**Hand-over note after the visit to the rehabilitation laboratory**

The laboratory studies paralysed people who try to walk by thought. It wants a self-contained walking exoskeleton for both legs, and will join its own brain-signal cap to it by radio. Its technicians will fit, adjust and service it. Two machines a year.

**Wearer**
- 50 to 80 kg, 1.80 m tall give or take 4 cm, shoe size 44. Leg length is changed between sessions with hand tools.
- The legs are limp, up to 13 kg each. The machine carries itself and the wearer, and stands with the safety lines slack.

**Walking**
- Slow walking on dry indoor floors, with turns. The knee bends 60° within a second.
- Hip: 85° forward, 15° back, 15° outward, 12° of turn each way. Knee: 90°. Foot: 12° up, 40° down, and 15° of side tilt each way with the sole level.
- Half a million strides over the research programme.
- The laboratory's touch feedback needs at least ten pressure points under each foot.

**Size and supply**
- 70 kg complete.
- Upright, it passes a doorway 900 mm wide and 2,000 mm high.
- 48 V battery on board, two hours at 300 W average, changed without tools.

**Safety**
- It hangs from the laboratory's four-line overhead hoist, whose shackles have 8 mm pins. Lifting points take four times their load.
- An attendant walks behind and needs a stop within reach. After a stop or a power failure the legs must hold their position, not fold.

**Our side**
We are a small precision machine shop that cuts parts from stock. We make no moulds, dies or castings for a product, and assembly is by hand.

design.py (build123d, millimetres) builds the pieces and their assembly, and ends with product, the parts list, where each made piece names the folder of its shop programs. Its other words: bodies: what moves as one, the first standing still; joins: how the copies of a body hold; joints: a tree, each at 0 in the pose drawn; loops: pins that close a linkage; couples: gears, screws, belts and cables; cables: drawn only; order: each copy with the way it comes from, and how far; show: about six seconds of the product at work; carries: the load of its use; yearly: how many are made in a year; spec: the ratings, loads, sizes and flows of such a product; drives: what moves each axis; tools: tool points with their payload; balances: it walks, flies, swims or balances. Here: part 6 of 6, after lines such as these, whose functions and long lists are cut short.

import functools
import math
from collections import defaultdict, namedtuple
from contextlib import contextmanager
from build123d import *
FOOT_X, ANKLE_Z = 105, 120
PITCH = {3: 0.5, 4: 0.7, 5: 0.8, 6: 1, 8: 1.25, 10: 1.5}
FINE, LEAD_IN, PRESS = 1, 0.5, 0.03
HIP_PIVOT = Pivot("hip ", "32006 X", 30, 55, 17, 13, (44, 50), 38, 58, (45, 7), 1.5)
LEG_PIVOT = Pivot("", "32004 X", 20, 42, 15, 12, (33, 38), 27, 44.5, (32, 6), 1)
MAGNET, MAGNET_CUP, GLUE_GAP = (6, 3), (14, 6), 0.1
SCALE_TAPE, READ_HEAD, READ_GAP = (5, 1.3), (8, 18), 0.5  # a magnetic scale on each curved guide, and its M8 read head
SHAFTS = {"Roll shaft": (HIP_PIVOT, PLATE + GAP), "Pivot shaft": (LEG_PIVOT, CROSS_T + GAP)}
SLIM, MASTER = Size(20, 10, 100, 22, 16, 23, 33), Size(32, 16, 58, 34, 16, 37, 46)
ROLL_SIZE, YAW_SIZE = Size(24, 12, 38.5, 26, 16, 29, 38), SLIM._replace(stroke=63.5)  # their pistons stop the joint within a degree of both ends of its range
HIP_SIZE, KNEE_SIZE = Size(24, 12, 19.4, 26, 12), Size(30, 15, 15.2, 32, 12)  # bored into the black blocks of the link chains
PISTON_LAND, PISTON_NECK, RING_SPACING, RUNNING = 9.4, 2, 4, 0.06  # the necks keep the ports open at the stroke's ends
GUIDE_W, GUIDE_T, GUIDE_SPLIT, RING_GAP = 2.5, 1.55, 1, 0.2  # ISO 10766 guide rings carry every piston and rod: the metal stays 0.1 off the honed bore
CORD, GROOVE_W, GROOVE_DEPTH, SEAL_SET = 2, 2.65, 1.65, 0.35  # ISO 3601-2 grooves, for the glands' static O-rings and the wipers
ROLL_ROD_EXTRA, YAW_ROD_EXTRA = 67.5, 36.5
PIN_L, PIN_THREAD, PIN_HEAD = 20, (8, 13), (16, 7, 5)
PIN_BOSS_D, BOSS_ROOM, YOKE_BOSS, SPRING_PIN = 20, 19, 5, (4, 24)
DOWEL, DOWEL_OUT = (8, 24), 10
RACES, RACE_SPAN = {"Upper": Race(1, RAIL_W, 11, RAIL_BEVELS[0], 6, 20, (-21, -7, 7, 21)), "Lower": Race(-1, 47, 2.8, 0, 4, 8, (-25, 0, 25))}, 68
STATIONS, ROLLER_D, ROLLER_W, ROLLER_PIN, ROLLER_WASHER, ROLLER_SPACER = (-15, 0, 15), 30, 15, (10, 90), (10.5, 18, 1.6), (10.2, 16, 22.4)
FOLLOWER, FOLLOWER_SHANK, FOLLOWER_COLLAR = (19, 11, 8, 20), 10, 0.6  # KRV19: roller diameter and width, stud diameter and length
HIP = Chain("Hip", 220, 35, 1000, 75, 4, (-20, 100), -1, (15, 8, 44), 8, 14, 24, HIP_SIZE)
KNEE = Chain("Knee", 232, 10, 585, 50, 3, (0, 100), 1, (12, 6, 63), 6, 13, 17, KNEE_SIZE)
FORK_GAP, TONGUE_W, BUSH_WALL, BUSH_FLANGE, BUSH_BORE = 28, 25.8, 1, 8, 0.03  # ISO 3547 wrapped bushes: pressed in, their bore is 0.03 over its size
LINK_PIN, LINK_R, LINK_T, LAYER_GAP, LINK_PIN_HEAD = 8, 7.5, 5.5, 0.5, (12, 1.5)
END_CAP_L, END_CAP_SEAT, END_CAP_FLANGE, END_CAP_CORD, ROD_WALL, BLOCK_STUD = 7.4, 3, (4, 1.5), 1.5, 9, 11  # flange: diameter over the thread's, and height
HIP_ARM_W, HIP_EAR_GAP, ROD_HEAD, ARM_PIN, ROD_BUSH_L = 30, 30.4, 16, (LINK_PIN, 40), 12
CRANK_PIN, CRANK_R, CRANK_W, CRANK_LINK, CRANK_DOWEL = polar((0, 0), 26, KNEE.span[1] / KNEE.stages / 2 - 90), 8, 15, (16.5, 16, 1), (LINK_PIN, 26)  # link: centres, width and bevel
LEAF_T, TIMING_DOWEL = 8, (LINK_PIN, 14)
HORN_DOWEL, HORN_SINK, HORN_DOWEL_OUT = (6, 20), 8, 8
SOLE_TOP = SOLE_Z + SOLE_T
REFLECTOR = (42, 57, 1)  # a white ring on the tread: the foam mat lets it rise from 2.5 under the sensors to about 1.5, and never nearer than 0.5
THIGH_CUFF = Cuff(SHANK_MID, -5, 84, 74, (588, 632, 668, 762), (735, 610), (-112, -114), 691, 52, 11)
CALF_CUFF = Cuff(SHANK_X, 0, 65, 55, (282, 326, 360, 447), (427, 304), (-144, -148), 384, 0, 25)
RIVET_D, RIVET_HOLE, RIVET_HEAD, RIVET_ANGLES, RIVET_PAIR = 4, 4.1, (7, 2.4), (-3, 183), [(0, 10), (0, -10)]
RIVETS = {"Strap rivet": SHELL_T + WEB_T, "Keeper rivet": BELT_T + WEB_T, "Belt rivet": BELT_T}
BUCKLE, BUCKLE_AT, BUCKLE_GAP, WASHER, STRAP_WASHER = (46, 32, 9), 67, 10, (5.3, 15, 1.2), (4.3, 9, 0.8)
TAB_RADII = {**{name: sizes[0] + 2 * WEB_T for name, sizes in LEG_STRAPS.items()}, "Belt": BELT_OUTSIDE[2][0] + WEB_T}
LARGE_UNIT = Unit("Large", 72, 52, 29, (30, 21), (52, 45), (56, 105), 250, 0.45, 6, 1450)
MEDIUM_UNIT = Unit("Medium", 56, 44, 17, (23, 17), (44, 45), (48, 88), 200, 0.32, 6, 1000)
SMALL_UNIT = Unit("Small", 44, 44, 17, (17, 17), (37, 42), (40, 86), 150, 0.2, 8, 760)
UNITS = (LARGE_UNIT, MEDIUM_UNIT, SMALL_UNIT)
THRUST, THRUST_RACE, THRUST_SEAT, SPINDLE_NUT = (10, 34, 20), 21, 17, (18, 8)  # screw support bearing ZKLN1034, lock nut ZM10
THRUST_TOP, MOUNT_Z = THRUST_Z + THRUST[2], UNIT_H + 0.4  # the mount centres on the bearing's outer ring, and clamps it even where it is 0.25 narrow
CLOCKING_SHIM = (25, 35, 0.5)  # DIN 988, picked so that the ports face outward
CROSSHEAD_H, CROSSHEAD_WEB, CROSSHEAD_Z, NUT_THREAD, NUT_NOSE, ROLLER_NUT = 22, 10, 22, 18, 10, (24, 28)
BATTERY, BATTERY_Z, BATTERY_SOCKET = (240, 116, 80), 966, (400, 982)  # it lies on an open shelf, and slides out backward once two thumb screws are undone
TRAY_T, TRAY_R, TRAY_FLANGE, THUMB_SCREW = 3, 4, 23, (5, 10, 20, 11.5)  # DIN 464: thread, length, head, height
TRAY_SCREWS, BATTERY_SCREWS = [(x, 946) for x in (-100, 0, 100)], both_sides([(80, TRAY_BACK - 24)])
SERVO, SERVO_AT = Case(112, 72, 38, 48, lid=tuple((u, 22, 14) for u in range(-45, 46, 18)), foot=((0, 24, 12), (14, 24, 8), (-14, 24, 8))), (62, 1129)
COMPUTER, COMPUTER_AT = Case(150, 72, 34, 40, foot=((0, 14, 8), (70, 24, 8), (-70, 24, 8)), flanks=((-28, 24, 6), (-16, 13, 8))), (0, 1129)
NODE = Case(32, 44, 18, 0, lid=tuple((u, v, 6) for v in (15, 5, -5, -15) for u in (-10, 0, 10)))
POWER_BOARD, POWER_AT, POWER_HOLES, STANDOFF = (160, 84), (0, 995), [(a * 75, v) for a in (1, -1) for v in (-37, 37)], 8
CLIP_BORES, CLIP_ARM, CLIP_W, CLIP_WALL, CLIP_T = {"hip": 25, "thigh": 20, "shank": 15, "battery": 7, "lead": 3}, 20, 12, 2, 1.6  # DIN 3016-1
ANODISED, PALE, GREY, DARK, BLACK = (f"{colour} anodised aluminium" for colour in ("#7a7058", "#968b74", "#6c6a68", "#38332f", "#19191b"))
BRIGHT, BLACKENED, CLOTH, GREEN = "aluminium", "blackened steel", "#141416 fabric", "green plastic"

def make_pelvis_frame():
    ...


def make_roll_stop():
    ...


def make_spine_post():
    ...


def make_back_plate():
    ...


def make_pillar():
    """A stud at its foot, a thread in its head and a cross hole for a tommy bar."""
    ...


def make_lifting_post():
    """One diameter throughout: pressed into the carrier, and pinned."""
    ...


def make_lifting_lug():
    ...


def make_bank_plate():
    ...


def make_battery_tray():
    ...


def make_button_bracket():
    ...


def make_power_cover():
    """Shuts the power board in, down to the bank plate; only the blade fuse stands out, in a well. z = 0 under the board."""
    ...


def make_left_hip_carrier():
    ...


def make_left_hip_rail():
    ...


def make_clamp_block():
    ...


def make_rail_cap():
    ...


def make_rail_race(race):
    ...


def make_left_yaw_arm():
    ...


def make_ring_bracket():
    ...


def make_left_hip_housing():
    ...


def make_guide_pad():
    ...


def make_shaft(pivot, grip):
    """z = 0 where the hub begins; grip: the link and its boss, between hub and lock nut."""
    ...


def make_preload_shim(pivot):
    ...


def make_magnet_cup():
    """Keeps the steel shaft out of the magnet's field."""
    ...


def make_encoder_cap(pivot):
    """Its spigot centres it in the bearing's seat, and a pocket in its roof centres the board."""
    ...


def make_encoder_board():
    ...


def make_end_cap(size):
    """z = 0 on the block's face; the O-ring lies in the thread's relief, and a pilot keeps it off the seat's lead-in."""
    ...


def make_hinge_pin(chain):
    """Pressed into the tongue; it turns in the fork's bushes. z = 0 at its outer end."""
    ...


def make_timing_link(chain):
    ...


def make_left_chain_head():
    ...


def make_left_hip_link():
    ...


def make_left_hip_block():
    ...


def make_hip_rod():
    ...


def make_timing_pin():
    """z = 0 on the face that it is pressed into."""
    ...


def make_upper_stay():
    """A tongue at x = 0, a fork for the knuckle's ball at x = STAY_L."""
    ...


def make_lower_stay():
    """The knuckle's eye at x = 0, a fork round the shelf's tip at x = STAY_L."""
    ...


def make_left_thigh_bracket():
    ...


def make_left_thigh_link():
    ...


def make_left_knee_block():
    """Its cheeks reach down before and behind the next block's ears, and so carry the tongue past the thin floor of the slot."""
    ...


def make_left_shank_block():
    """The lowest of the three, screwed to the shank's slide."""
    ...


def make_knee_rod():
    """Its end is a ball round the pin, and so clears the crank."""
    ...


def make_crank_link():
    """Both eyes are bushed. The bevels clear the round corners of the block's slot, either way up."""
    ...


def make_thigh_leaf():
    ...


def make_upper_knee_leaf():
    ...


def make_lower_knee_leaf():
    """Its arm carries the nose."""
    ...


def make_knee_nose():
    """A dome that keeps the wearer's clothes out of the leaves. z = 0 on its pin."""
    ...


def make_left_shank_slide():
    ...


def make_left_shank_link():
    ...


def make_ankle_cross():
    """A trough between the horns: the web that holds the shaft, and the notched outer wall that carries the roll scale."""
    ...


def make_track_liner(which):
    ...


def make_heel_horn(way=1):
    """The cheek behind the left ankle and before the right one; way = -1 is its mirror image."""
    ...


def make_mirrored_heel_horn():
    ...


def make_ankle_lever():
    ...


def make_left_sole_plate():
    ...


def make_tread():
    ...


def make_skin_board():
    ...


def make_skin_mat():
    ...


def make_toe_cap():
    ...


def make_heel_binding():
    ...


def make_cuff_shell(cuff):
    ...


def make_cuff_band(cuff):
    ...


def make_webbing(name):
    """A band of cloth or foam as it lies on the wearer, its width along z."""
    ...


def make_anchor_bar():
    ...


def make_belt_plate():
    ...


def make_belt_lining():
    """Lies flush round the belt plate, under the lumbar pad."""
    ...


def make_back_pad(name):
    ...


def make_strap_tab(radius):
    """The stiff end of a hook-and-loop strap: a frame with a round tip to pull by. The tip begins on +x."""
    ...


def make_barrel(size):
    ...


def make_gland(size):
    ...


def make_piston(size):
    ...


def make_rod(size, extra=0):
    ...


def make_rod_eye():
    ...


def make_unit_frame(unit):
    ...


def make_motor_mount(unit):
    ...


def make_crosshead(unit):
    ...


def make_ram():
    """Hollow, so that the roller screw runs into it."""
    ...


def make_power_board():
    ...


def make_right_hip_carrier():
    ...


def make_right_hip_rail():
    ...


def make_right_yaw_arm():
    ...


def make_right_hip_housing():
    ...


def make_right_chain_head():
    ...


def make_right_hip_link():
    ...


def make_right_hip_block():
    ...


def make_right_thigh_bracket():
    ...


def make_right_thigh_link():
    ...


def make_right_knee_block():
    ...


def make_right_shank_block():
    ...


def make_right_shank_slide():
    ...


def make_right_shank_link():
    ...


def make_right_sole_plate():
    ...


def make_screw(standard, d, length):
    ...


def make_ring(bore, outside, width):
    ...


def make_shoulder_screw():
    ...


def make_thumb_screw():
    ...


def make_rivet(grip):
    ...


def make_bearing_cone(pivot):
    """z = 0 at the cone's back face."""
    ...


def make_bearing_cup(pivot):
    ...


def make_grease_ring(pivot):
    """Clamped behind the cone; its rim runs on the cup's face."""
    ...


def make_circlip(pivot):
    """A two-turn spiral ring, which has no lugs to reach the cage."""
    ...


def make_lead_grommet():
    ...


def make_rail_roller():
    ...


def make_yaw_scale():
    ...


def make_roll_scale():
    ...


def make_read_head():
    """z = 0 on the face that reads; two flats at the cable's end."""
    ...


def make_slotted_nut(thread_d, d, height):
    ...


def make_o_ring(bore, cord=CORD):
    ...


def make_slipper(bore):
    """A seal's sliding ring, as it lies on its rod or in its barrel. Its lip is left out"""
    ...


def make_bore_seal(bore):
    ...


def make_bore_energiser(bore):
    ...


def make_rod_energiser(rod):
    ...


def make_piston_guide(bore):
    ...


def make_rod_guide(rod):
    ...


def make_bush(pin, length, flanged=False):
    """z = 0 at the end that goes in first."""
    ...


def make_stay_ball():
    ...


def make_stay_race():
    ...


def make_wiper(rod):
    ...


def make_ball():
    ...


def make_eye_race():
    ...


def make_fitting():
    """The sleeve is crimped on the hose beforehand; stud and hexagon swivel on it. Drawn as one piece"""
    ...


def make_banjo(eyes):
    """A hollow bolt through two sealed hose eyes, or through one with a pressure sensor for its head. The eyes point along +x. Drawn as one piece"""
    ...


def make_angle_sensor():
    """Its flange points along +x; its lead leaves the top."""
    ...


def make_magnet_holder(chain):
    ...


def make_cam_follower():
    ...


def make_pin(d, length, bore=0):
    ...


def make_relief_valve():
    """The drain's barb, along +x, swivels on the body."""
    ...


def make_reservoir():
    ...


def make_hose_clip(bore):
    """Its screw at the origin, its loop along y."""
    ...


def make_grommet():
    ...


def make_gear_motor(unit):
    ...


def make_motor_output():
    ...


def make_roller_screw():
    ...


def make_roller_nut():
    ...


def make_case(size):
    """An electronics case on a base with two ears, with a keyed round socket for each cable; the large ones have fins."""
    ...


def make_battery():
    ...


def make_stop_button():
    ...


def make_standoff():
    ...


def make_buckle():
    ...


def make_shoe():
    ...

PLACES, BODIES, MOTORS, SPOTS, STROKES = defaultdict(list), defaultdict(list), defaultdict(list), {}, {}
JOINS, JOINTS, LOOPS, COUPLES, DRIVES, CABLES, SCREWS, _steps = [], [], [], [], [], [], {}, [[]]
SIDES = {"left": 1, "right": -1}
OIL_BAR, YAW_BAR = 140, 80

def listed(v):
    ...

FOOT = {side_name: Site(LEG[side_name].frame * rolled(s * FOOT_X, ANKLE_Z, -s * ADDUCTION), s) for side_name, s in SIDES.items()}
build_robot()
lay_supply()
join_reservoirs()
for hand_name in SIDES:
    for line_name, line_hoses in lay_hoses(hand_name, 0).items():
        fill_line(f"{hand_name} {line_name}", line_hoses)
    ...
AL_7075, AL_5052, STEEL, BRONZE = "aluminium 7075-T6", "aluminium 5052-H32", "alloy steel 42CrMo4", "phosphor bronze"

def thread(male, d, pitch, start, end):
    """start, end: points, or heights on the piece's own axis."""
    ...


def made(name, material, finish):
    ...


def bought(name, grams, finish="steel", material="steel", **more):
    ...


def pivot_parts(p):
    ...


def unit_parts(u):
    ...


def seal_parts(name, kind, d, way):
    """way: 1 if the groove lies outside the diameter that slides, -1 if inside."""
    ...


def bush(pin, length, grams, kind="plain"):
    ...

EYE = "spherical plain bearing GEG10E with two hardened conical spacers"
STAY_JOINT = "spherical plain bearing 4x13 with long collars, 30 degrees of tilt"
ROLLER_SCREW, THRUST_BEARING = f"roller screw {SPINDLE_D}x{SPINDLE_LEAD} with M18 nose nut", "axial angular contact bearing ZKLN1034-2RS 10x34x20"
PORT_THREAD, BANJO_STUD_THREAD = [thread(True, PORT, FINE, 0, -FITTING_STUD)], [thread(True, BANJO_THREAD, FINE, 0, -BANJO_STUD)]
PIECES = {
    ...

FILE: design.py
    **made("Spine post", AL_7075, ANODISED),
    **made("Back plate", AL_7075, ANODISED),
    **made("Pillar", AL_7075, BRIGHT),
    **made("Lifting lug", "stainless steel 304", "steel"),
    **made("Belt plate", AL_7075, BLACK),
    **made("Lifting post", STEEL, "#2f9be0 paint"),
    **made("Bank plate", AL_7075, ANODISED),
    **made("Battery tray", AL_5052, BRIGHT),
    **made("Button bracket", AL_5052, BRIGHT),
    **made("Power cover", "ABS V0", "#1e1e22 plastic"),
    **made("Anchor bar", "stainless steel 304", "steel"),
    **made("Rail cap", AL_7075, "#33424e anodised aluminium"),
    **made("Left hip carrier", AL_7075, GREY),
    **made("Right hip carrier", AL_7075, GREY),
    **made("Left hip rail", AL_7075, BRIGHT),
    **made("Right hip rail", AL_7075, BRIGHT),
    **made("Left hip housing", AL_7075, ANODISED),
    **made("Right hip housing", AL_7075, ANODISED),
    **made("Left thigh link", AL_7075, ANODISED),
    **made("Right thigh link", AL_7075, ANODISED),
    **made("Left shank link", AL_7075, ANODISED),
    **made("Right shank link", AL_7075, ANODISED),
    **made("Left sole plate", AL_7075, ANODISED),
    **made("Right sole plate", AL_7075, ANODISED),
    **made("Upper rail race", "tool steel O1", "steel"),
    **made("Lower rail race", "tool steel O1", "steel"),
    **made("Roller spacer", STEEL, BLACKENED),
    **made("Magnet cup", AL_7075, BRIGHT),
    **made("Guide pad", BRONZE, BRONZE),
    **made("Pivot shaft", STEEL, BLACKENED),
    **made("Roll shaft", STEEL, BLACKENED),
    **pivot_parts(HIP_PIVOT),
    **pivot_parts(LEG_PIVOT),
    **made("Encoder board", "FR4", GREEN),
    **made("Skin board", "FR4", "white plastic"),
    **made("Power board", "FR4", GREEN),
    **made("Ankle cross", AL_7075, ANODISED),
    **made("Heel horn", AL_7075, PALE),
    **made("Mirrored heel horn", AL_7075, PALE),
    **made("Inner track liner", "spring steel", "steel"),
    **made("Outer track liner", "spring steel", "steel"),
    **made("Ankle lever", AL_7075, PALE),
    **made("Toe cap", AL_7075, PALE),
    **made("Tread", "rubber NR", "black rubber"),
    **made("Skin mat", "foam", "black foam"),
    **made("Skin reflector", "PET", "white plastic"),
    **made("Thigh band", AL_7075, BRIGHT),
    **made("Thigh shell", "PETG", "#1e1e22 plastic"),
    **made("Calf band", AL_7075, BRIGHT),
    **made("Calf shell", "PETG", "#1e1e22 plastic"),
    **made("Upper thigh strap", "fabric", CLOTH),
    **made("Lower thigh strap", "fabric", CLOTH),
    **made("Upper calf strap", "fabric", CLOTH),
    **made("Lower calf strap", "fabric", CLOTH),
    **made("Upper thigh loop strap", "fabric", CLOTH),
    **made("Lower thigh loop strap", "fabric", CLOTH),
    **made("Upper calf loop strap", "fabric", CLOTH),
    **made("Lower calf loop strap", "fabric", CLOTH),
    **made("Upper thigh lining", "foam", "black foam"),
    **made("Lower thigh lining", "foam", "black foam"),
    **made("Upper calf lining", "foam", "black foam"),
    **made("Lower calf lining", "foam", "black foam"),
    **made("Belt strap", "fabric", CLOTH),
    **made("Shoulder strap", "fabric", CLOTH),
    **made("Chest strap", "fabric", CLOTH),
    **made("Chest tongue", "fabric", CLOTH),
    **made("Shoulder tongue", "fabric", CLOTH),
    **made("Chest patch", "fabric", CLOTH),
    **made("Instep strap", "fabric", CLOTH),
    **made("Lower toe strap", "fabric", CLOTH),
    **made("Upper toe strap", "fabric", CLOTH),
    **made("Belt", "fabric", "#1730a8 fabric"),
    **made("Belt keeper", "fabric", "#1730a8 fabric"),
    **made("Shoulder pad", "felt", CLOTH),
    **made("Belt lining", "foam", "black foam"),
    **made("Lumbar pad", "foam", "black foam"),
    **made("Back pad", "foam", "black foam"),
    **made("Shoulder blade pad", "foam", "black foam"),
    **made("Upper thigh tab", "PP", "#d8d6d6 plastic"),
    **made("Lower thigh tab", "PP", "#d8d6d6 plastic"),
    **made("Upper calf tab", "PP", "#d8d6d6 plastic"),
    **made("Lower calf tab", "PP", "#d8d6d6 plastic"),
    **made("Belt tab", "PP", "#d8d6d6 plastic"),
    **made("Roll barrel", AL_7075, BLACK),
    **made("Yaw barrel", AL_7075, DARK),
    **made("Slim barrel", AL_7075, DARK),
    **made("Master barrel", AL_7075, BLACK),
    **made("Wide gland", AL_7075, BLACK),
    **made("Wide piston", AL_7075, BRIGHT),
    **made("Slim gland", AL_7075, BLACK),
    **made("Slim piston", AL_7075, BRIGHT),
    **made("Master gland", AL_7075, BLACK),
    **made("Master piston", AL_7075, BRIGHT),
    **made("Slim rod", "hardened shaft steel", "chrome"),
    **made("Roll rod", "hardened shaft steel", "chrome"),
    **made("Yaw rod", "hardened shaft steel", "chrome"),
    **made("Rod eye", AL_7075, BRIGHT),
    **made("Ram", STEEL, "chrome"),
    **made("Roll stop", AL_7075, BRIGHT),
    **made("Clamp block", AL_7075, BRIGHT),
    **made("Ring bracket", AL_7075, DARK),
    **made("Heel binding", AL_7075, BLACK),
    **made("Left yaw arm", AL_7075, GREY),
    **made("Right yaw arm", AL_7075, GREY),
    **made("Left chain head", AL_7075, ANODISED),
    **made("Right chain head", AL_7075, ANODISED),
    **made("Left hip link", AL_7075, ANODISED),
    **made("Right hip link", AL_7075, ANODISED),

    **made("Left hip block", AL_7075, BLACK),
    **made("Right hip block", AL_7075, BLACK),
    **made("Left thigh bracket", AL_7075, ANODISED),
    **made("Right thigh bracket", AL_7075, ANODISED),
    **made("Left knee block", AL_7075, BLACK),
    **made("Right knee block", AL_7075, BLACK),
    **made("Left shank block", AL_7075, BLACK),
    **made("Right shank block", AL_7075, BLACK),
    **made("Left shank slide", AL_7075, DARK),
    **made("Right shank slide", AL_7075, DARK),
    **made("Hip hinge pin", STEEL, "steel"),
    **made("Hip timing link", AL_7075, BRIGHT),
    **made("Hip piston", AL_7075, BRIGHT),
    **made("Hip end cap", AL_7075, BLACK),
    **made("Hip rod", STEEL, "chrome"),
    **made("Knee hinge pin", STEEL, "steel"),
    **made("Knee timing link", AL_7075, BRIGHT),
    **made("Knee piston", AL_7075, BRIGHT),
    **made("Knee end cap", AL_7075, BLACK),
    **made("Knee rod", "hardened shaft steel", "chrome"),
    **made("Timing pin", STEEL, "chrome"),
    **made("Upper stay", AL_7075, BRIGHT),
    **made("Lower stay", AL_7075, ANODISED),
    **made("Crank link", STEEL, BLACKENED),
    **made("Thigh leaf", AL_7075, ANODISED),
    **made("Upper knee leaf", AL_7075, PALE),
    **made("Lower knee leaf", AL_7075, ANODISED),
    **made("Knee nose", "brass C360", "brass"),
    **{name: {"bought": f"{standard} M{d}x{length}", "finish": "zinc steel"} for name, (standard, d, length) in SCREWS.items()},  # all of class 10.9
    **{name: entry for s in (HIP_SIZE, KNEE_SIZE, SLIM, MASTER)
       for name, entry in (seal_parts("Bore seal", "double-acting piston glide seal", s.bore, -1) | seal_parts("Rod seal", "rod step seal", s.rod, 1)).items()},
    **{f"Gland seal {s.bore}": bought(f"O-ring {s.bore - 2 * CORD}x{CORD} NBR 90", 0.3, "black rubber", "rubber NBR") for s in (ROLL_SIZE, SLIM, MASTER)},
    **{f"Rod wiper {s.rod}": bought(f"scraper ring for a {s.rod} mm rod, NBR", 0.3, "black rubber", "rubber NBR") for s in (ROLL_SIZE, SLIM)},
    **{f"End cap seal {s.bore}": bought(f"O-ring {s.bore}x{END_CAP_CORD} NBR 90", 0.2, "black rubber", "rubber NBR") for s in (HIP_SIZE, KNEE_SIZE)},
    **{f"{what} guide ring {d}": bought(f"split {what.lower()} guide ring ISO 10766 {d}x{GUIDE_W}x{GUIDE_T}, bronze-filled PTFE", round(d / 30, 1), "#6b4a2f plastic", "PTFE", flexible=True)
       for s in (HIP_SIZE, KNEE_SIZE, SLIM, MASTER) for what, d in (("Piston", s.bore), ("Rod", s.rod))},
    **{f"{c.name} hinge bush": bush(c.pin[0], c.cheek + BUSH_WALL, c.pin[0] / 3, "flanged") for c in (HIP, KNEE)},
    "Link bush": bush(LINK_PIN, LINK_T, 1.2), "Rod bush": bush(LINK_PIN, ROD_BUSH_L, 2.5), "Leaf bush": bush(KNEE.pin[0], LEAF_T, 2.4),
    **{name: bought(f"hardened dowel pin ISO 8734 {d}x{length}", round(0.39 * length)) for name, (d, length) in (("Arm pin", ARM_PIN), ("Crank pin", CRANK_DOWEL), ("Timing dowel", TIMING_DOWEL))},
    **{f"{c.name} sensor magnet": bought(f"angle sensor's magnet in an aluminium holder, {c.pin[1]} mm shank", 2.5, "aluminium", "aluminium") for c in (HIP, KNEE)},
    "Angle sensor": bought("magnetic angle sensor 14 bit, 5 V, flanged", 9, "black plastic", "PA6"),
    "Stay race": bought(STAY_JOINT, 2), "Stay ball": bought(STAY_JOINT, 3.5),
    "Cylinder pin": bought("shoulder screw ISO 7379 10x20 M8, class 12.9, with thread lock", 26, "blackened steel", threads=[thread(True, PIN_THREAD[0], PITCH[8], -PIN_L - 2 * PITCH[8], -PIN_L - PIN_THREAD[1])]),
    "Thumb screw": bought("knurled thumb screw DIN 464 M5x10, nylon patch", 15, threads=[thread(True, THUMB_SCREW[0], PITCH[5], 0, -THUMB_SCREW[1])]),
    **{name: {"bought": f"RIVET {RIVET_D}x{grip}"} for name, grip in RIVETS.items()},
    "Strap washer": {"bought": "ISO7089 M4"},
    "Lead grommet": bought("slit cable grommet 8x8 for a 2.5 mm lead", 0.3, "black rubber", "rubber NBR"),
    "Yaw scale": bought("magnetic scale tape 5 mm with reference mark, 110 long", 3, "black rubber"),
    "Roll scale": bought("magnetic scale tape 5 mm with reference mark, 105 long", 3, "black rubber"),
    "Read head": bought("magnetic encoder read head M8x1, 5 V", 8, threads=[thread(True, READ_HEAD[0], FINE, 1, READ_HEAD[1])]),
    "Clocking shim": bought("shim washer DIN 988 25x35x0.5", 1.8),
    "Encoder magnet": {"bought": "MAGNET 6x3"},  # magnetised across its diameter
    "Eye race": bought(EYE, 8), "Eye ball": bought(EYE, 14),
    **{name: bought(f"relief valve {bar} bar with anti-cavitation check, M8x1 with face seal", 16, threads=PORT_THREAD) for name, bar in (("Relief valve", OIL_BAR), ("Yaw relief valve", YAW_BAR))},
    "Oil reservoir": bought("spring-loaded oil reservoir 80 ml 3 bar, with filler valve and a barb for each tube", 210, BLACK, "aluminium"),
    **{f"{where.title()} clip": bought(f"rubber-lined cable clamp DIN 3016-1, {bore} mm", 3 + bore / 3, "zinc steel") for where, bore in CLIP_BORES.items()},
    "Grommet": bought("cable grommet for a 25 mm hole in 6 mm plate", 4, "black rubber", "rubber EPDM"),
    "Hose fitting": bought("swivel hose fitting M8x1 with face seal, 250 bar", 5, threads=PORT_THREAD),
    "Double banjo": bought("double banjo fitting M6x1 with bonded seals, 250 bar", 14, threads=BANJO_STUD_THREAD),
    "Sensor banjo": bought("banjo fitting M6x1 with bonded seals and pressure sensor 160 bar, 5 V", 12, threads=BANJO_STUD_THREAD),
    "Cam follower": bought("cam follower KRV19-PP, M8 stud, with thread lock", 31, threads=[thread(True, FOLLOWER[2], PITCH[8], -FOLLOWER_SHANK, -FOLLOWER[3])]),
    "Rail roller": bought("yoke track roller NATV10-PP 10x30x15, crowned", 69),
    "Roller washer": bought("washer ISO 7092 M10", 2),
    "Roller pin": bought("hardened dowel pin ISO 8734 10x90", 55),
    "Spring pin": bought("spring pin ISO 8752 4x24", 1.4),  # drawn as closed by their holes
    "Rail dowel": {"bought": "ISO2338 8x24"}, "Horn dowel": {"bought": "ISO2338 6x20"}, "Head dowel": {"bought": "ISO2338 6x20"},
    "Shoe": bought("laced leather trainer, size 44, its sole drilled for two screws", 365, "#d9d0bf leather", "leather"),
    **{name: entry for unit in UNITS for name, entry in unit_parts(unit).items()},
    "Roller screw": bought(ROLLER_SCREW, 105, threads=[thread(True, THRUST[0], FINE, THRUST_TOP - 1, THRUST_TOP + SPINDLE_NUT[1] + LEAD_IN)]),
    "Roller nut": bought(ROLLER_SCREW, 58, threads=[thread(True, NUT_THREAD, FINE, 0, -NUT_NOSE)]),
    "Thrust bearing outer ring": bought(THRUST_BEARING, 68), "Thrust bearing inner ring": bought(THRUST_BEARING, 32),
    "Spindle nut": bought("precision lock nut ZM10 M10x1", 10, threads=[thread(False, THRUST[0], FINE, 0, SPINDLE_NUT[1])]),
    "Servo drive": bought("six-axis servo drive 48 V 6 x 10 A, CAN, with brake outputs", 420, BLACK, "aluminium"),
    "Computer": bought("embedded computer 24 V 15 W with gyros, CAN, analogue inputs and EEG radio", 450, "aluminium", "aluminium"),
    "Leg node": bought("CAN input module 24 V 2 W, with 5 V sensor supply", 55, ANODISED, "aluminium"),
    "Battery": bought("lithium-ion battery 48 V 14 Ah with key switch, 40 A fuse, BMS protection and thermistor", 3600, "black plastic", "ABS",
                      threads=[thread(False, 5, PITCH[5], (x, y, BATTERY_Z), (x, y, BATTERY_Z + 10)) for x, y in BATTERY_SCREWS]),
    "Emergency stop button": bought("emergency stop button 22 mm, 2 NC, 24 V 3 A", 45, "red plastic", "PA6", threads=[thread(True, 22, FINE, 0, -38)]),
    "Stop button nut": bought("panel nut M22x1", 2, "black plastic", "PA6", threads=[thread(False, 22, FINE, 0, 5)]),
    "Standoff": bought("hexagon standoff M3x8 male-female", 1.5, "brass", "brass", threads=[thread(True, 3, PITCH[3], 0, -5), thread(False, 3, PITCH[3], STANDOFF, STANDOFF - 6)]),
    "Buckle": bought("side-release buckle 25 mm", 9, "#2c2a29 plastic", "acetal (POM)"),
    "Wide washer": bought("washer ISO 7093 M5", 1.4),
}

if __name__ == "__main__":
    assembly = Compound(children=[
        *[place * make_pelvis_frame() for place in PLACES["Pelvis frame"]],  # Pelvis frame
        *[place * make_spine_post() for place in PLACES["Spine post"]],  # Spine post
        *[place * make_back_plate() for place in PLACES["Back plate"]],  # Back plate
        *[place * make_pillar() for place in PLACES["Pillar"]],  # Pillar
        *[place * make_lifting_lug() for place in PLACES["Lifting lug"]],  # Lifting lug
        *[place * make_belt_plate() for place in PLACES["Belt plate"]],  # Belt plate
        *[place * make_lifting_post() for place in PLACES["Lifting post"]],  # Lifting post
        *[place * make_bank_plate() for place in PLACES["Bank plate"]],  # Bank plate
        *[place * make_battery_tray() for place in PLACES["Battery tray"]],  # Battery tray
        *[place * make_button_bracket() for place in PLACES["Button bracket"]],  # Button bracket
        *[place * make_power_cover() for place in PLACES["Power cover"]],  # Power cover
        *[place * make_anchor_bar() for place in PLACES["Anchor bar"]],  # Anchor bar
        *[place * make_rail_cap() for place in PLACES["Rail cap"]],  # Rail cap
        *[place * make_left_hip_carrier() for place in PLACES["Left hip carrier"]],  # Left hip carrier
        *[place * make_right_hip_carrier() for place in PLACES["Right hip carrier"]],  # Right hip carrier
        *[place * make_left_hip_rail() for place in PLACES["Left hip rail"]],  # Left hip rail
        *[place * make_right_hip_rail() for place in PLACES["Right hip rail"]],  # Right hip rail
        *[place * make_left_hip_housing() for place in PLACES["Left hip housing"]],  # Left hip housing
        *[place * make_right_hip_housing() for place in PLACES["Right hip housing"]],  # Right hip housing
        *[place * make_left_thigh_link() for place in PLACES["Left thigh link"]],  # Left thigh link
        *[place * make_right_thigh_link() for place in PLACES["Right thigh link"]],  # Right thigh link
        *[place * make_left_shank_link() for place in PLACES["Left shank link"]],  # Left shank link
        *[place * make_right_shank_link() for place in PLACES["Right shank link"]],  # Right shank link
        *[place * make_left_sole_plate() for place in PLACES["Left sole plate"]],  # Left sole plate
        *[place * make_right_sole_plate() for place in PLACES["Right sole plate"]],  # Right sole plate
        *[place * make_rail_race(RACES["Upper"]) for place in PLACES["Upper rail race"]],  # Upper rail race
        *[place * make_rail_race(RACES["Lower"]) for place in PLACES["Lower rail race"]],  # Lower rail race
        *[place * make_ring(*ROLLER_SPACER) for place in PLACES["Roller spacer"]],  # Roller spacer
        *[place * make_magnet_cup() for place in PLACES["Magnet cup"]],  # Magnet cup
        *[place * make_guide_pad() for place in PLACES["Guide pad"]],  # Guide pad
        *[place * make_shaft(*SHAFTS["Pivot shaft"]) for place in PLACES["Pivot shaft"]],  # Pivot shaft
        *[place * make_shaft(*SHAFTS["Roll shaft"]) for place in PLACES["Roll shaft"]],  # Roll shaft
        *[place * make_encoder_cap(HIP_PIVOT) for place in PLACES["Hip encoder cap"]],  # Hip encoder cap
        *[place * make_encoder_cap(LEG_PIVOT) for place in PLACES["Encoder cap"]],  # Encoder cap
        *[place * make_encoder_board() for place in PLACES["Encoder board"]],  # Encoder board
        *[place * make_skin_board() for place in PLACES["Skin board"]],  # Skin board
        *[place * make_power_board() for place in PLACES["Power board"]],  # Power board
        *[place * make_ankle_cross() for place in PLACES["Ankle cross"]],  # Ankle cross
        *[place * make_heel_horn() for place in PLACES["Heel horn"]],  # Heel horn
        *[place * make_mirrored_heel_horn() for place in PLACES["Mirrored heel horn"]],  # Mirrored heel horn
        *[place * make_track_liner("Inner") for place in PLACES["Inner track liner"]],  # Inner track liner
        *[place * make_track_liner("Outer") for place in PLACES["Outer track liner"]],  # Outer track liner
        *[place * make_ankle_lever() for place in PLACES["Ankle lever"]],  # Ankle lever
        *[place * make_toe_cap() for place in PLACES["Toe cap"]],  # Toe cap
        *[place * make_tread() for place in PLACES["Tread"]],  # Tread
        *[place * make_skin_mat() for place in PLACES["Skin mat"]],  # Skin mat
        *[place * make_ring(*REFLECTOR) for place in PLACES["Skin reflector"]],  # Skin reflector
        *[place * make_cuff_band(THIGH_CUFF) for place in PLACES["Thigh band"]],  # Thigh band
        *[place * make_cuff_shell(THIGH_CUFF) for place in PLACES["Thigh shell"]],  # Thigh shell
        *[place * make_cuff_band(CALF_CUFF) for place in PLACES["Calf band"]],  # Calf band
        *[place * make_cuff_shell(CALF_CUFF) for place in PLACES["Calf shell"]],  # Calf shell
        *[place * make_webbing("Upper thigh strap") for place in PLACES["Upper thigh strap"]],  # Upper thigh strap
        *[place * make_webbing("Lower thigh strap") for place in PLACES["Lower thigh strap"]],  # Lower thigh strap
        *[place * make_webbing("Upper calf strap") for place in PLACES["Upper calf strap"]],  # Upper calf strap
        *[place * make_webbing("Lower calf strap") for place in PLACES["Lower calf strap"]],  # Lower calf strap
        *[place * make_webbing("Upper thigh loop strap") for place in PLACES["Upper thigh loop strap"]],  # Upper thigh loop strap
        *[place * make_webbing("Lower thigh loop strap") for place in PLACES["Lower thigh loop strap"]],  # Lower thigh loop strap
        *[place * make_webbing("Upper calf loop strap") for place in PLACES["Upper calf loop strap"]],  # Upper calf loop strap
        *[place * make_webbing("Lower calf loop strap") for place in PLACES["Lower calf loop strap"]],  # Lower calf loop strap
        *[place * make_webbing("Upper thigh lining") for place in PLACES["Upper thigh lining"]],  # Upper thigh lining
        *[place * make_webbing("Lower thigh lining") for place in PLACES["Lower thigh lining"]],  # Lower thigh lining
        *[place * make_webbing("Upper calf lining") for place in PLACES["Upper calf lining"]],  # Upper calf lining
        *[place * make_webbing("Lower calf lining") for place in PLACES["Lower calf lining"]],  # Lower calf lining
        *[place * make_webbing("Belt strap") for place in PLACES["Belt strap"]],  # Belt strap
        *[place * make_webbing("Shoulder strap") for place in PLACES["Shoulder strap"]],  # Shoulder strap
        *[place * make_webbing("Chest strap") for place in PLACES["Chest strap"]],  # Chest strap
        *[place * make_webbing("Chest tongue") for place in PLACES["Chest tongue"]],  # Chest tongue
        *[place * make_webbing("Shoulder tongue") for place in PLACES["Shoulder tongue"]],  # Shoulder tongue
        *[place * make_webbing("Chest patch") for place in PLACES["Chest patch"]],  # Chest patch
        *[place * make_webbing("Instep strap") for place in PLACES["Instep strap"]],  # Instep strap
        *[place * make_webbing("Lower toe strap") for place in PLACES["Lower toe strap"]],  # Lower toe strap
        *[place * make_webbing("Upper toe strap") for place in PLACES["Upper toe strap"]],  # Upper toe strap
        *[place * make_webbing("Belt") for place in PLACES["Belt"]],  # Belt
        *[place * make_webbing("Belt keeper") for place in PLACES["Belt keeper"]],  # Belt keeper
        *[place * make_webbing("Shoulder pad") for place in PLACES["Shoulder pad"]],  # Shoulder pad
        *[place * make_belt_lining() for place in PLACES["Belt lining"]],  # Belt lining
        *[place * make_webbing("Lumbar pad") for place in PLACES["Lumbar pad"]],  # Lumbar pad
        *[place * make_back_pad("Back pad") for place in PLACES["Back pad"]],  # Back pad
        *[place * make_back_pad("Shoulder blade pad") for place in PLACES["Shoulder blade pad"]],  # Shoulder blade pad
        *[place * make_strap_tab(TAB_RADII["Upper thigh"]) for place in PLACES["Upper thigh tab"]],  # Upper thigh tab
        *[place * make_strap_tab(TAB_RADII["Lower thigh"]) for place in PLACES["Lower thigh tab"]],  # Lower thigh tab
        *[place * make_strap_tab(TAB_RADII["Upper calf"]) for place in PLACES["Upper calf tab"]],  # Upper calf tab
        *[place * make_strap_tab(TAB_RADII["Lower calf"]) for place in PLACES["Lower calf tab"]],  # Lower calf tab
        *[place * make_strap_tab(TAB_RADII["Belt"]) for place in PLACES["Belt tab"]],  # Belt tab
        *[place * make_barrel(ROLL_SIZE) for place in PLACES["Roll barrel"]],  # Roll barrel
        *[place * make_barrel(YAW_SIZE) for place in PLACES["Yaw barrel"]],  # Yaw barrel
        *[place * make_barrel(SLIM) for place in PLACES["Slim barrel"]],  # Slim barrel
        *[place * make_barrel(MASTER) for place in PLACES["Master barrel"]],  # Master barrel
        *[place * make_gland(ROLL_SIZE) for place in PLACES["Wide gland"]],  # Wide gland
        *[place * make_piston(ROLL_SIZE) for place in PLACES["Wide piston"]],  # Wide piston
        *[place * make_gland(SLIM) for place in PLACES["Slim gland"]],  # Slim gland
        *[place * make_piston(SLIM) for place in PLACES["Slim piston"]],  # Slim piston
        *[place * make_gland(MASTER) for place in PLACES["Master gland"]],  # Master gland
        *[place * make_piston(MASTER) for place in PLACES["Master piston"]],  # Master piston
        *[place * make_rod(SLIM) for place in PLACES["Slim rod"]],  # Slim rod
        *[place * make_rod(ROLL_SIZE, ROLL_ROD_EXTRA) for place in PLACES["Roll rod"]],  # Roll rod
        *[place * make_rod(YAW_SIZE, YAW_ROD_EXTRA) for place in PLACES["Yaw rod"]],  # Yaw rod
        *[place * make_rod_eye() for place in PLACES["Rod eye"]],  # Rod eye
        *[place * make_ram() for place in PLACES["Ram"]],  # Ram
        *[place * make_circlip(HIP_PIVOT) for place in PLACES["Hip circlip"]],  # Hip circlip
        *[place * make_circlip(LEG_PIVOT) for place in PLACES["Circlip"]],  # Circlip
        *[place * make_grease_ring(HIP_PIVOT) for place in PLACES["Hip grease ring"]],  # Hip grease ring
        *[place * make_grease_ring(LEG_PIVOT) for place in PLACES["Grease ring"]],  # Grease ring
        *[place * make_bearing_cup(HIP_PIVOT) for place in PLACES["Hip bearing cup"]],  # Hip bearing cup
        *[place * make_bearing_cup(LEG_PIVOT) for place in PLACES["Bearing cup"]],  # Bearing cup
        *[place * make_bearing_cone(HIP_PIVOT) for place in PLACES["Hip bearing cone"]],  # Hip bearing cone
        *[place * make_bearing_cone(LEG_PIVOT) for place in PLACES["Bearing cone"]],  # Bearing cone
        *[place * make_preload_shim(HIP_PIVOT) for place in PLACES["Hip preload shim"]],  # Hip preload shim
        *[place * make_preload_shim(LEG_PIVOT) for place in PLACES["Preload shim"]],  # Preload shim
        *[place * make_slotted_nut(HIP_PIVOT.shaft, *HIP_PIVOT.nut) for place in PLACES["Hip lock nut"]],  # Hip lock nut
        *[place * make_slotted_nut(LEG_PIVOT.shaft, *LEG_PIVOT.nut) for place in PLACES["Lock nut"]],  # Lock nut
        *[place * make_ring(0, *MAGNET) for place in PLACES["Encoder magnet"]],  # Encoder magnet
        *[place * make_lead_grommet() for place in PLACES["Lead grommet"]],  # Lead grommet
        *[place * make_yaw_scale() for place in PLACES["Yaw scale"]],  # Yaw scale
        *[place * make_roll_scale() for place in PLACES["Roll scale"]],  # Roll scale
        *[place * make_read_head() for place in PLACES["Read head"]],  # Read head
        *[place * make_shoulder_screw() for place in PLACES["Cylinder pin"]],  # Cylinder pin
        *[place * make_eye_race() for place in PLACES["Eye race"]],  # Eye race
        *[place * make_ball() for place in PLACES["Eye ball"]],  # Eye ball
        *[place * make_relief_valve() for place in PLACES["Relief valve"]],  # Relief valve
        *[place * make_relief_valve() for place in PLACES["Yaw relief valve"]],  # Yaw relief valve
        *[place * make_reservoir() for place in PLACES["Oil reservoir"]],  # Oil reservoir
        *[place * make_ring(*CLOCKING_SHIM) for place in PLACES["Clocking shim"]],  # Clocking shim
        *[place * make_grommet() for place in PLACES["Grommet"]],  # Grommet
        *[place * make_hose_clip(CLIP_BORES["hip"]) for place in PLACES["Hip clip"]],  # Hip clip
        *[place * make_hose_clip(CLIP_BORES["thigh"]) for place in PLACES["Thigh clip"]],  # Thigh clip
        *[place * make_hose_clip(CLIP_BORES["shank"]) for place in PLACES["Shank clip"]],  # Shank clip
        *[place * make_hose_clip(CLIP_BORES["battery"]) for place in PLACES["Battery clip"]],  # Battery clip
        *[place * make_hose_clip(CLIP_BORES["lead"]) for place in PLACES["Lead clip"]],  # Lead clip
        *[place * make_fitting() for place in PLACES["Hose fitting"]],  # Hose fitting
        *[place * make_cam_follower() for place in PLACES["Cam follower"]],  # Cam follower
        *[place * make_pin(*ROLLER_PIN) for place in PLACES["Roller pin"]],  # Roller pin
        *[place * make_rail_roller() for place in PLACES["Rail roller"]],  # Rail roller
        *[place * make_ring(*ROLLER_WASHER) for place in PLACES["Roller washer"]],  # Roller washer
        *[place * make_pin(*SPRING_PIN, 2.4) for place in PLACES["Spring pin"]],  # Spring pin
        *[place * make_pin(*HORN_DOWEL) for place in PLACES["Horn dowel"]],  # Horn dowel
        *[place * make_pin(*DOWEL) for place in PLACES["Rail dowel"]],  # Rail dowel
        *[place * make_shoe() for place in PLACES["Shoe"]],  # Shoe
        *[place * make_roller_screw() for place in PLACES["Roller screw"]],  # Roller screw
        *[place * make_roller_nut() for place in PLACES["Roller nut"]],  # Roller nut
        *[place * make_ring(THRUST_RACE + RUNNING, *THRUST[1:]) for place in PLACES["Thrust bearing outer ring"]],  # Thrust bearing outer ring
        *[place * make_ring(THRUST[0], THRUST_RACE, THRUST[2]) for place in PLACES["Thrust bearing inner ring"]],  # Thrust bearing inner ring
        *[place * make_slotted_nut(THRUST[0], *SPINDLE_NUT) for place in PLACES["Spindle nut"]],  # Spindle nut
        *[place * make_case(SERVO) for place in PLACES["Servo drive"]],  # Servo drive
        *[place * make_case(NODE) for place in PLACES["Leg node"]],  # Leg node
        *[place * make_case(COMPUTER) for place in PLACES["Computer"]],  # Computer
        *[place * make_battery() for place in PLACES["Battery"]],  # Battery
        *[place * make_stop_button() for place in PLACES["Emergency stop button"]],  # Emergency stop button
        *[place * make_ring(22, 29, 5) for place in PLACES["Stop button nut"]],  # Stop button nut
        *[place * make_standoff() for place in PLACES["Standoff"]],  # Standoff
        *[place * make_buckle() for place in PLACES["Buckle"]],  # Buckle
        *[place * make_ring(*WASHER) for place in PLACES["Wide washer"]],  # Wide washer
        *[place * make_ring(*STRAP_WASHER) for place in PLACES["Strap washer"]],  # Strap washer
        *[place * make_thumb_screw() for place in PLACES["Thumb screw"]],  # Thumb screw
        *[place * make_rivet(RIVETS["Strap rivet"]) for place in PLACES["Strap rivet"]],  # Strap rivet
        *[place * make_rivet(RIVETS["Keeper rivet"]) for place in PLACES["Keeper rivet"]],  # Keeper rivet
        *[place * make_rivet(RIVETS["Belt rivet"]) for place in PLACES["Belt rivet"]],  # Belt rivet
        *[place * make_bore_seal(HIP_SIZE.bore) for place in PLACES["Bore seal 24"]],  # Bore seal 24
        *[place * make_bore_energiser(HIP_SIZE.bore) for place in PLACES["Bore seal energiser 24"]],  # Bore seal energiser 24
        *[place * make_slipper(HIP_SIZE.rod) for place in PLACES["Rod seal 12"]],  # Rod seal 12
        *[place * make_rod_energiser(HIP_SIZE.rod) for place in PLACES["Rod seal energiser 12"]],  # Rod seal energiser 12
        *[place * make_o_ring(ROLL_SIZE.bore - 2 * CORD + SEAL_SET) for place in PLACES["Gland seal 24"]],  # Gland seal 24
        *[place * make_bore_seal(SLIM.bore) for place in PLACES["Bore seal 20"]],  # Bore seal 20
        *[place * make_bore_energiser(SLIM.bore) for place in PLACES["Bore seal energiser 20"]],  # Bore seal energiser 20
        *[place * make_slipper(SLIM.rod) for place in PLACES["Rod seal 10"]],  # Rod seal 10
        *[place * make_rod_energiser(SLIM.rod) for place in PLACES["Rod seal energiser 10"]],  # Rod seal energiser 10
        *[place * make_o_ring(SLIM.bore - 2 * CORD + SEAL_SET) for place in PLACES["Gland seal 20"]],  # Gland seal 20
        *[place * make_bore_seal(MASTER.bore) for place in PLACES["Bore seal 32"]],  # Bore seal 32
        *[place * make_bore_energiser(MASTER.bore) for place in PLACES["Bore seal energiser 32"]],  # Bore seal energiser 32
        *[place * make_slipper(MASTER.rod) for place in PLACES["Rod seal 16"]],  # Rod seal 16
        *[place * make_rod_energiser(MASTER.rod) for place in PLACES["Rod seal energiser 16"]],  # Rod seal energiser 16
        *[place * make_o_ring(MASTER.bore - 2 * CORD + SEAL_SET) for place in PLACES["Gland seal 32"]],  # Gland seal 32
        *[place * make_wiper(HIP_SIZE.rod) for place in PLACES["Rod wiper 12"]],  # Rod wiper 12
        *[place * make_wiper(SLIM.rod) for place in PLACES["Rod wiper 10"]],  # Rod wiper 10
        *[place * make_roll_stop() for place in PLACES["Roll stop"]],  # Roll stop
        *[place * make_clamp_block() for place in PLACES["Clamp block"]],  # Clamp block
        *[place * make_ring_bracket() for place in PLACES["Ring bracket"]],  # Ring bracket
        *[place * make_heel_binding() for place in PLACES["Heel binding"]],  # Heel binding
        *[place * make_left_yaw_arm() for place in PLACES["Left yaw arm"]],  # Left yaw arm
        *[place * make_right_yaw_arm() for place in PLACES["Right yaw arm"]],  # Right yaw arm
        *[place * make_left_chain_head() for place in PLACES["Left chain head"]],  # Left chain head

        *[place * make_right_chain_head() for place in PLACES["Right chain head"]],  # Right chain head
        *[place * make_left_hip_link() for place in PLACES["Left hip link"]],  # Left hip link
        *[place * make_right_hip_link() for place in PLACES["Right hip link"]],  # Right hip link
        *[place * make_left_hip_block() for place in PLACES["Left hip block"]],  # Left hip block
        *[place * make_right_hip_block() for place in PLACES["Right hip block"]],  # Right hip block
        *[place * make_left_thigh_bracket() for place in PLACES["Left thigh bracket"]],  # Left thigh bracket
        *[place * make_right_thigh_bracket() for place in PLACES["Right thigh bracket"]],  # Right thigh bracket
        *[place * make_left_knee_block() for place in PLACES["Left knee block"]],  # Left knee block
        *[place * make_right_knee_block() for place in PLACES["Right knee block"]],  # Right knee block
        *[place * make_left_shank_block() for place in PLACES["Left shank block"]],  # Left shank block
        *[place * make_right_shank_block() for place in PLACES["Right shank block"]],  # Right shank block
        *[place * make_left_shank_slide() for place in PLACES["Left shank slide"]],  # Left shank slide
        *[place * make_right_shank_slide() for place in PLACES["Right shank slide"]],  # Right shank slide
        *[place * make_hinge_pin(HIP) for place in PLACES["Hip hinge pin"]],  # Hip hinge pin
        *[place * make_timing_link(HIP) for place in PLACES["Hip timing link"]],  # Hip timing link
        *[place * make_piston(HIP_SIZE) for place in PLACES["Hip piston"]],  # Hip piston
        *[place * make_end_cap(HIP_SIZE) for place in PLACES["Hip end cap"]],  # Hip end cap
        *[place * make_hip_rod() for place in PLACES["Hip rod"]],  # Hip rod
        *[place * make_hinge_pin(KNEE) for place in PLACES["Knee hinge pin"]],  # Knee hinge pin
        *[place * make_timing_link(KNEE) for place in PLACES["Knee timing link"]],  # Knee timing link
        *[place * make_piston(KNEE_SIZE) for place in PLACES["Knee piston"]],  # Knee piston
        *[place * make_end_cap(KNEE_SIZE) for place in PLACES["Knee end cap"]],  # Knee end cap
        *[place * make_knee_rod() for place in PLACES["Knee rod"]],  # Knee rod
        *[place * make_timing_pin() for place in PLACES["Timing pin"]],  # Timing pin
        *[place * make_upper_stay() for place in PLACES["Upper stay"]],  # Upper stay
        *[place * make_lower_stay() for place in PLACES["Lower stay"]],  # Lower stay
        *[place * make_crank_link() for place in PLACES["Crank link"]],  # Crank link
        *[place * make_thigh_leaf() for place in PLACES["Thigh leaf"]],  # Thigh leaf
        *[place * make_upper_knee_leaf() for place in PLACES["Upper knee leaf"]],  # Upper knee leaf
        *[place * make_lower_knee_leaf() for place in PLACES["Lower knee leaf"]],  # Lower knee leaf
        *[place * make_knee_nose() for place in PLACES["Knee nose"]],  # Knee nose
        *[place * make_unit_frame(LARGE_UNIT) for place in PLACES["Large unit frame"]],  # Large unit frame
        *[place * make_motor_mount(LARGE_UNIT) for place in PLACES["Large motor mount"]],  # Large motor mount
        *[place * make_crosshead(LARGE_UNIT) for place in PLACES["Large crosshead"]],  # Large crosshead
        *[place * make_gear_motor(LARGE_UNIT) for place in PLACES["Large gear motor"]],  # Large gear motor
        *[place * make_motor_output() for place in PLACES["Large gear motor output"]],  # Large gear motor output
        *[place * make_unit_frame(MEDIUM_UNIT) for place in PLACES["Medium unit frame"]],  # Medium unit frame
        *[place * make_motor_mount(MEDIUM_UNIT) for place in PLACES["Medium motor mount"]],  # Medium motor mount
        *[place * make_crosshead(MEDIUM_UNIT) for place in PLACES["Medium crosshead"]],  # Medium crosshead
        *[place * make_gear_motor(MEDIUM_UNIT) for place in PLACES["Medium gear motor"]],  # Medium gear motor
        *[place * make_motor_output() for place in PLACES["Medium gear motor output"]],  # Medium gear motor output
        *[place * make_unit_frame(SMALL_UNIT) for place in PLACES["Small unit frame"]],  # Small unit frame
        *[place * make_motor_mount(SMALL_UNIT) for place in PLACES["Small motor mount"]],  # Small motor mount
        *[place * make_crosshead(SMALL_UNIT) for place in PLACES["Small crosshead"]],  # Small crosshead
        *[place * make_gear_motor(SMALL_UNIT) for place in PLACES["Small gear motor"]],  # Small gear motor
        *[place * make_motor_output() for place in PLACES["Small gear motor output"]],  # Small gear motor output
        *[place * make_piston_guide(HIP_SIZE.bore) for place in PLACES["Piston guide ring 24"]],  # Piston guide ring 24
        *[place * make_rod_guide(HIP_SIZE.rod) for place in PLACES["Rod guide ring 12"]],  # Rod guide ring 12
        *[place * make_piston_guide(KNEE_SIZE.bore) for place in PLACES["Piston guide ring 30"]],  # Piston guide ring 30
        *[place * make_rod_guide(KNEE_SIZE.rod) for place in PLACES["Rod guide ring 15"]],  # Rod guide ring 15
        *[place * make_piston_guide(SLIM.bore) for place in PLACES["Piston guide ring 20"]],  # Piston guide ring 20
        *[place * make_rod_guide(SLIM.rod) for place in PLACES["Rod guide ring 10"]],  # Rod guide ring 10
        *[place * make_piston_guide(MASTER.bore) for place in PLACES["Piston guide ring 32"]],  # Piston guide ring 32
        *[place * make_rod_guide(MASTER.rod) for place in PLACES["Rod guide ring 16"]],  # Rod guide ring 16
        *[place * make_bore_seal(KNEE_SIZE.bore) for place in PLACES["Bore seal 30"]],  # Bore seal 30
        *[place * make_bore_energiser(KNEE_SIZE.bore) for place in PLACES["Bore seal energiser 30"]],  # Bore seal energiser 30
        *[place * make_slipper(KNEE_SIZE.rod) for place in PLACES["Rod seal 15"]],  # Rod seal 15
        *[place * make_rod_energiser(KNEE_SIZE.rod) for place in PLACES["Rod seal energiser 15"]],  # Rod seal energiser 15
        *[place * make_o_ring(HIP_SIZE.bore + 0.3, END_CAP_CORD) for place in PLACES["End cap seal 24"]],  # End cap seal 24
        *[place * make_bush(HIP.pin[0], HIP.cheek, True) for place in PLACES["Hip hinge bush"]],  # Hip hinge bush
        *[place * make_magnet_holder(HIP) for place in PLACES["Hip sensor magnet"]],  # Hip sensor magnet
        *[place * make_o_ring(KNEE_SIZE.bore + 0.3, END_CAP_CORD) for place in PLACES["End cap seal 30"]],  # End cap seal 30
        *[place * make_bush(KNEE.pin[0], KNEE.cheek, True) for place in PLACES["Knee hinge bush"]],  # Knee hinge bush
        *[place * make_magnet_holder(KNEE) for place in PLACES["Knee sensor magnet"]],  # Knee sensor magnet
        *[place * make_bush(LINK_PIN, LINK_T) for place in PLACES["Link bush"]],  # Link bush
        *[place * make_bush(LINK_PIN, ROD_BUSH_L) for place in PLACES["Rod bush"]],  # Rod bush
        *[place * make_bush(KNEE.pin[0], LEAF_T) for place in PLACES["Leaf bush"]],  # Leaf bush
        *[place * make_pin(*ARM_PIN) for place in PLACES["Arm pin"]],  # Arm pin
        *[place * make_pin(*CRANK_DOWEL) for place in PLACES["Crank pin"]],  # Crank pin
        *[place * make_pin(*TIMING_DOWEL) for place in PLACES["Timing dowel"]],  # Timing dowel
        *[place * make_pin(*HORN_DOWEL) for place in PLACES["Head dowel"]],  # Head dowel
        *[place * make_angle_sensor() for place in PLACES["Angle sensor"]],  # Angle sensor
        *[place * make_stay_race() for place in PLACES["Stay race"]],  # Stay race
        *[place * make_stay_ball() for place in PLACES["Stay ball"]],  # Stay ball
        *[place * make_banjo(2) for place in PLACES["Double banjo"]],  # Double banjo
        *[place * make_banjo(1) for place in PLACES["Sensor banjo"]],  # Sensor banjo
        *[place * make_screw("ISO10642", 4, 8) for place in PLACES["Countersunk screw M4x8, thread lock"]],  # Countersunk screw M4x8, thread lock
        *[place * make_screw("ISO10642", 4, 8) for place in PLACES["Countersunk screw M4x8, nylon patch"]],  # Countersunk screw M4x8, nylon patch
        *[place * make_screw("ISO10642", 4, 16) for place in PLACES["Countersunk screw M4x16, thread lock"]],  # Countersunk screw M4x16, thread lock
        *[place * make_screw("ISO10642", 4, 20) for place in PLACES["Countersunk screw M4x20, thread lock"]],  # Countersunk screw M4x20, thread lock
        *[place * make_screw("ISO10642", 5, 16) for place in PLACES["Countersunk screw M5x16, thread lock"]],  # Countersunk screw M5x16, thread lock
        *[place * make_screw("ISO10642", 5, 20) for place in PLACES["Countersunk screw M5x20, thread lock"]],  # Countersunk screw M5x20, thread lock
        *[place * make_screw("ISO10642", 6, 20) for place in PLACES["Countersunk screw M6x20, thread lock"]],  # Countersunk screw M6x20, thread lock
        *[place * make_screw("ISO10642", 6, 25) for place in PLACES["Countersunk screw M6x25, thread lock"]],  # Countersunk screw M6x25, thread lock
        *[place * make_screw("ISO4762", 4, 30) for place in PLACES["Cap screw M4x30, thread lock"]],  # Cap screw M4x30, thread lock
        *[place * make_screw("ISO4762", 5, 16) for place in PLACES["Cap screw M5x16, thread lock"]],  # Cap screw M5x16, thread lock
        *[place * make_screw("ISO4762", 5, 25) for place in PLACES["Cap screw M5x25, thread lock"]],  # Cap screw M5x25, thread lock
        *[place * make_screw("ISO4762", 5, 30) for place in PLACES["Cap screw M5x30, thread lock"]],  # Cap screw M5x30, thread lock
        *[place * make_screw("ISO4762", 5, 50) for place in PLACES["Cap screw M5x50, thread lock"]],  # Cap screw M5x50, thread lock
        *[place * make_screw("ISO4762", 5, 60) for place in PLACES["Cap screw M5x60, thread lock"]],  # Cap screw M5x60, thread lock
        *[place * make_screw("ISO4762", 6, 16) for place in PLACES["Cap screw M6x16, thread lock"]],  # Cap screw M6x16, thread lock
        *[place * make_screw("ISO4762", 6, 20) for place in PLACES["Cap screw M6x20, thread lock"]],  # Cap screw M6x20, thread lock
        *[place * make_screw("ISO4762", 6, 30) for place in PLACES["Cap screw M6x30, thread lock"]],  # Cap screw M6x30, thread lock
        *[place * make_screw("ISO4762", 6, 65) for place in PLACES["Cap screw M6x65, thread lock"]],  # Cap screw M6x65, thread lock
        *[place * make_screw("ISO4762", 8, 16) for place in PLACES["Cap screw M8x16, thread lock"]],  # Cap screw M8x16, thread lock
        *[place * make_screw("ISO4762", 8, 20) for place in PLACES["Cap screw M8x20, thread lock"]],  # Cap screw M8x20, thread lock
        *[place * make_screw("ISO4762", 8, 25) for place in PLACES["Cap screw M8x25, thread lock"]],  # Cap screw M8x25, thread lock
        *[place * make_screw("ISO4762", 8, 25) for place in PLACES["Cap screw M8x25, nylon patch"]],  # Cap screw M8x25, nylon patch
        *[place * make_screw("ISO4762", 8, 30) for place in PLACES["Cap screw M8x30, thread lock"]],  # Cap screw M8x30, thread lock
        *[place * make_screw("ISO4762", 8, 35) for place in PLACES["Cap screw M8x35, nylon patch"]],  # Cap screw M8x35, nylon patch
        *[place * make_screw("ISO4762", 8, 45) for place in PLACES["Cap screw M8x45, thread lock"]],  # Cap screw M8x45, thread lock
        *[place * make_screw("ISO7380", 3, 6) for place in PLACES["Button screw M3x6, thread lock"]],  # Button screw M3x6, thread lock
        *[place * make_screw("ISO7380", 3, 8) for place in PLACES["Button screw M3x8, thread lock"]],  # Button screw M3x8, thread lock
        *[place * make_screw("ISO7380", 3, 16) for place in PLACES["Button screw M3x16, thread lock"]],  # Button screw M3x16, thread lock
        *[place * make_screw("ISO7380", 4, 8) for place in PLACES["Button screw M4x8, nylon patch"]],  # Button screw M4x8, nylon patch
        *[place * make_screw("ISO7380", 4, 10) for place in PLACES["Button screw M4x10, thread lock"]],  # Button screw M4x10, thread lock
        *[place * make_screw("ISO7380", 5, 8) for place in PLACES["Button screw M5x8, thread lock"]],  # Button screw M5x8, thread lock
        *[place * make_screw("ISO7380", 5, 10) for place in PLACES["Button screw M5x10, thread lock"]],  # Button screw M5x10, thread lock
        *[place * make_screw("ISO7380", 5, 12) for place in PLACES["Button screw M5x12, thread lock"]],  # Button screw M5x12, thread lock
        *[place * make_screw("ISO7380", 6, 20) for place in PLACES["Button screw M6x20, thread lock"]],  # Button screw M6x20, thread lock
    ])


def flows(hand):
    """Both sides of an ankle cylinder and of each chain's first block, and the knee's drillings in the bracket; the others are built alike."""
    inside = lambda ports: [at - way for _, at, way in ports]
    spot = lambda name: SPOTS[f"{hand} {name}"]
    ends = [*zip(inside(spot("front ankle")), spot("front ankle chambers")), *zip(inside(spot("knee inlets")), inside(spot("knee outlets"))),
            *[pair for line in ("hip pitch", "knee") for pair in zip(inside([eyes[-1] for eyes in spot(f"{line} 1")]), spot(f"{line} chambers"))]]
    return [{"of": "hydraulic oil", "bar": OIL_BAR, "in": listed(a), "out": listed(b)} for a, b in ends]


def pose(seconds, **joints):
    """Angles of the whole joints; a chain's hinges share theirs."""
    stages = lambda name: HIP.stages if name.endswith("hip_pitch") else KNEE.stages if name.endswith("knee") else 1
    return {"move": {name.replace("_", " "): angle / stages(name) for name, angle in joints.items()}, "seconds": seconds}


product = {
    "name": "Walk Again hydraulic walking exoskeleton",
    "yearly": 2,
    "pieces": PIECES,
    "bodies": dict(BODIES),
    "joins": JOINS,
    "joints": JOINTS,
    "loops": LOOPS,
    "couples": COUPLES,
    "drives": DRIVES,
    # The wearer's leg of 13 kg hangs in both cuffs and the shoe; 6 kg at the sole has the same moment about the hip
    "tools": [{"on": f"{hand.title()} sole plate-1", "at": listed(FOOT[hand].p(FOOT_X, 0, SOLE_TOP)), "payload_kg": 6} for hand in SIDES],
    "balances": True,  # with a wearer; empty, its weight lies behind the heels, and it hangs on its four lines
    "cables": CABLES,
    "order": _steps[0],
    "show": [pose(1.2, left_hip_pitch=45, left_knee=64, left_ankle_pitch=-10, left_hip_roll=5, left_ankle_roll=5),
             pose(1.1, left_hip_pitch=24, left_knee=8, left_ankle_pitch=0, left_hip_yaw=8),
             pose(0.6, left_hip_pitch=0, left_knee=0, left_hip_roll=0, left_ankle_roll=0, left_hip_yaw=0),
             pose(1.2, right_hip_pitch=-12, right_knee=64, right_ankle_pitch=15, right_hip_roll=10, right_hip_yaw=12, right_ankle_roll=8),
             pose(1.1, right_hip_pitch=52, right_knee=10, right_ankle_pitch=28, right_ankle_roll=0),
             pose(0.7, right_hip_pitch=25, right_knee=20, right_ankle_pitch=0),
             pose(0.6, right_hip_pitch=0, right_knee=0, right_hip_roll=0, right_hip_yaw=0)],
    "carries": [{"on": ["Spine post-1"], "newtons": 785}],  # a wearer of 80 kg, all of it in belt and harness, though cuffs and soles share it
    "spec": {"grams": 70000, "volts": 48, "watts": 300, "run_hours": 2, "flows": flows("left"),
             "loads": [{"in": f"{name}-1", "bar": OIL_BAR} for name in ("Roll barrel", "Slim barrel", "Master barrel", "Left hip block", "Left knee block")]},
}
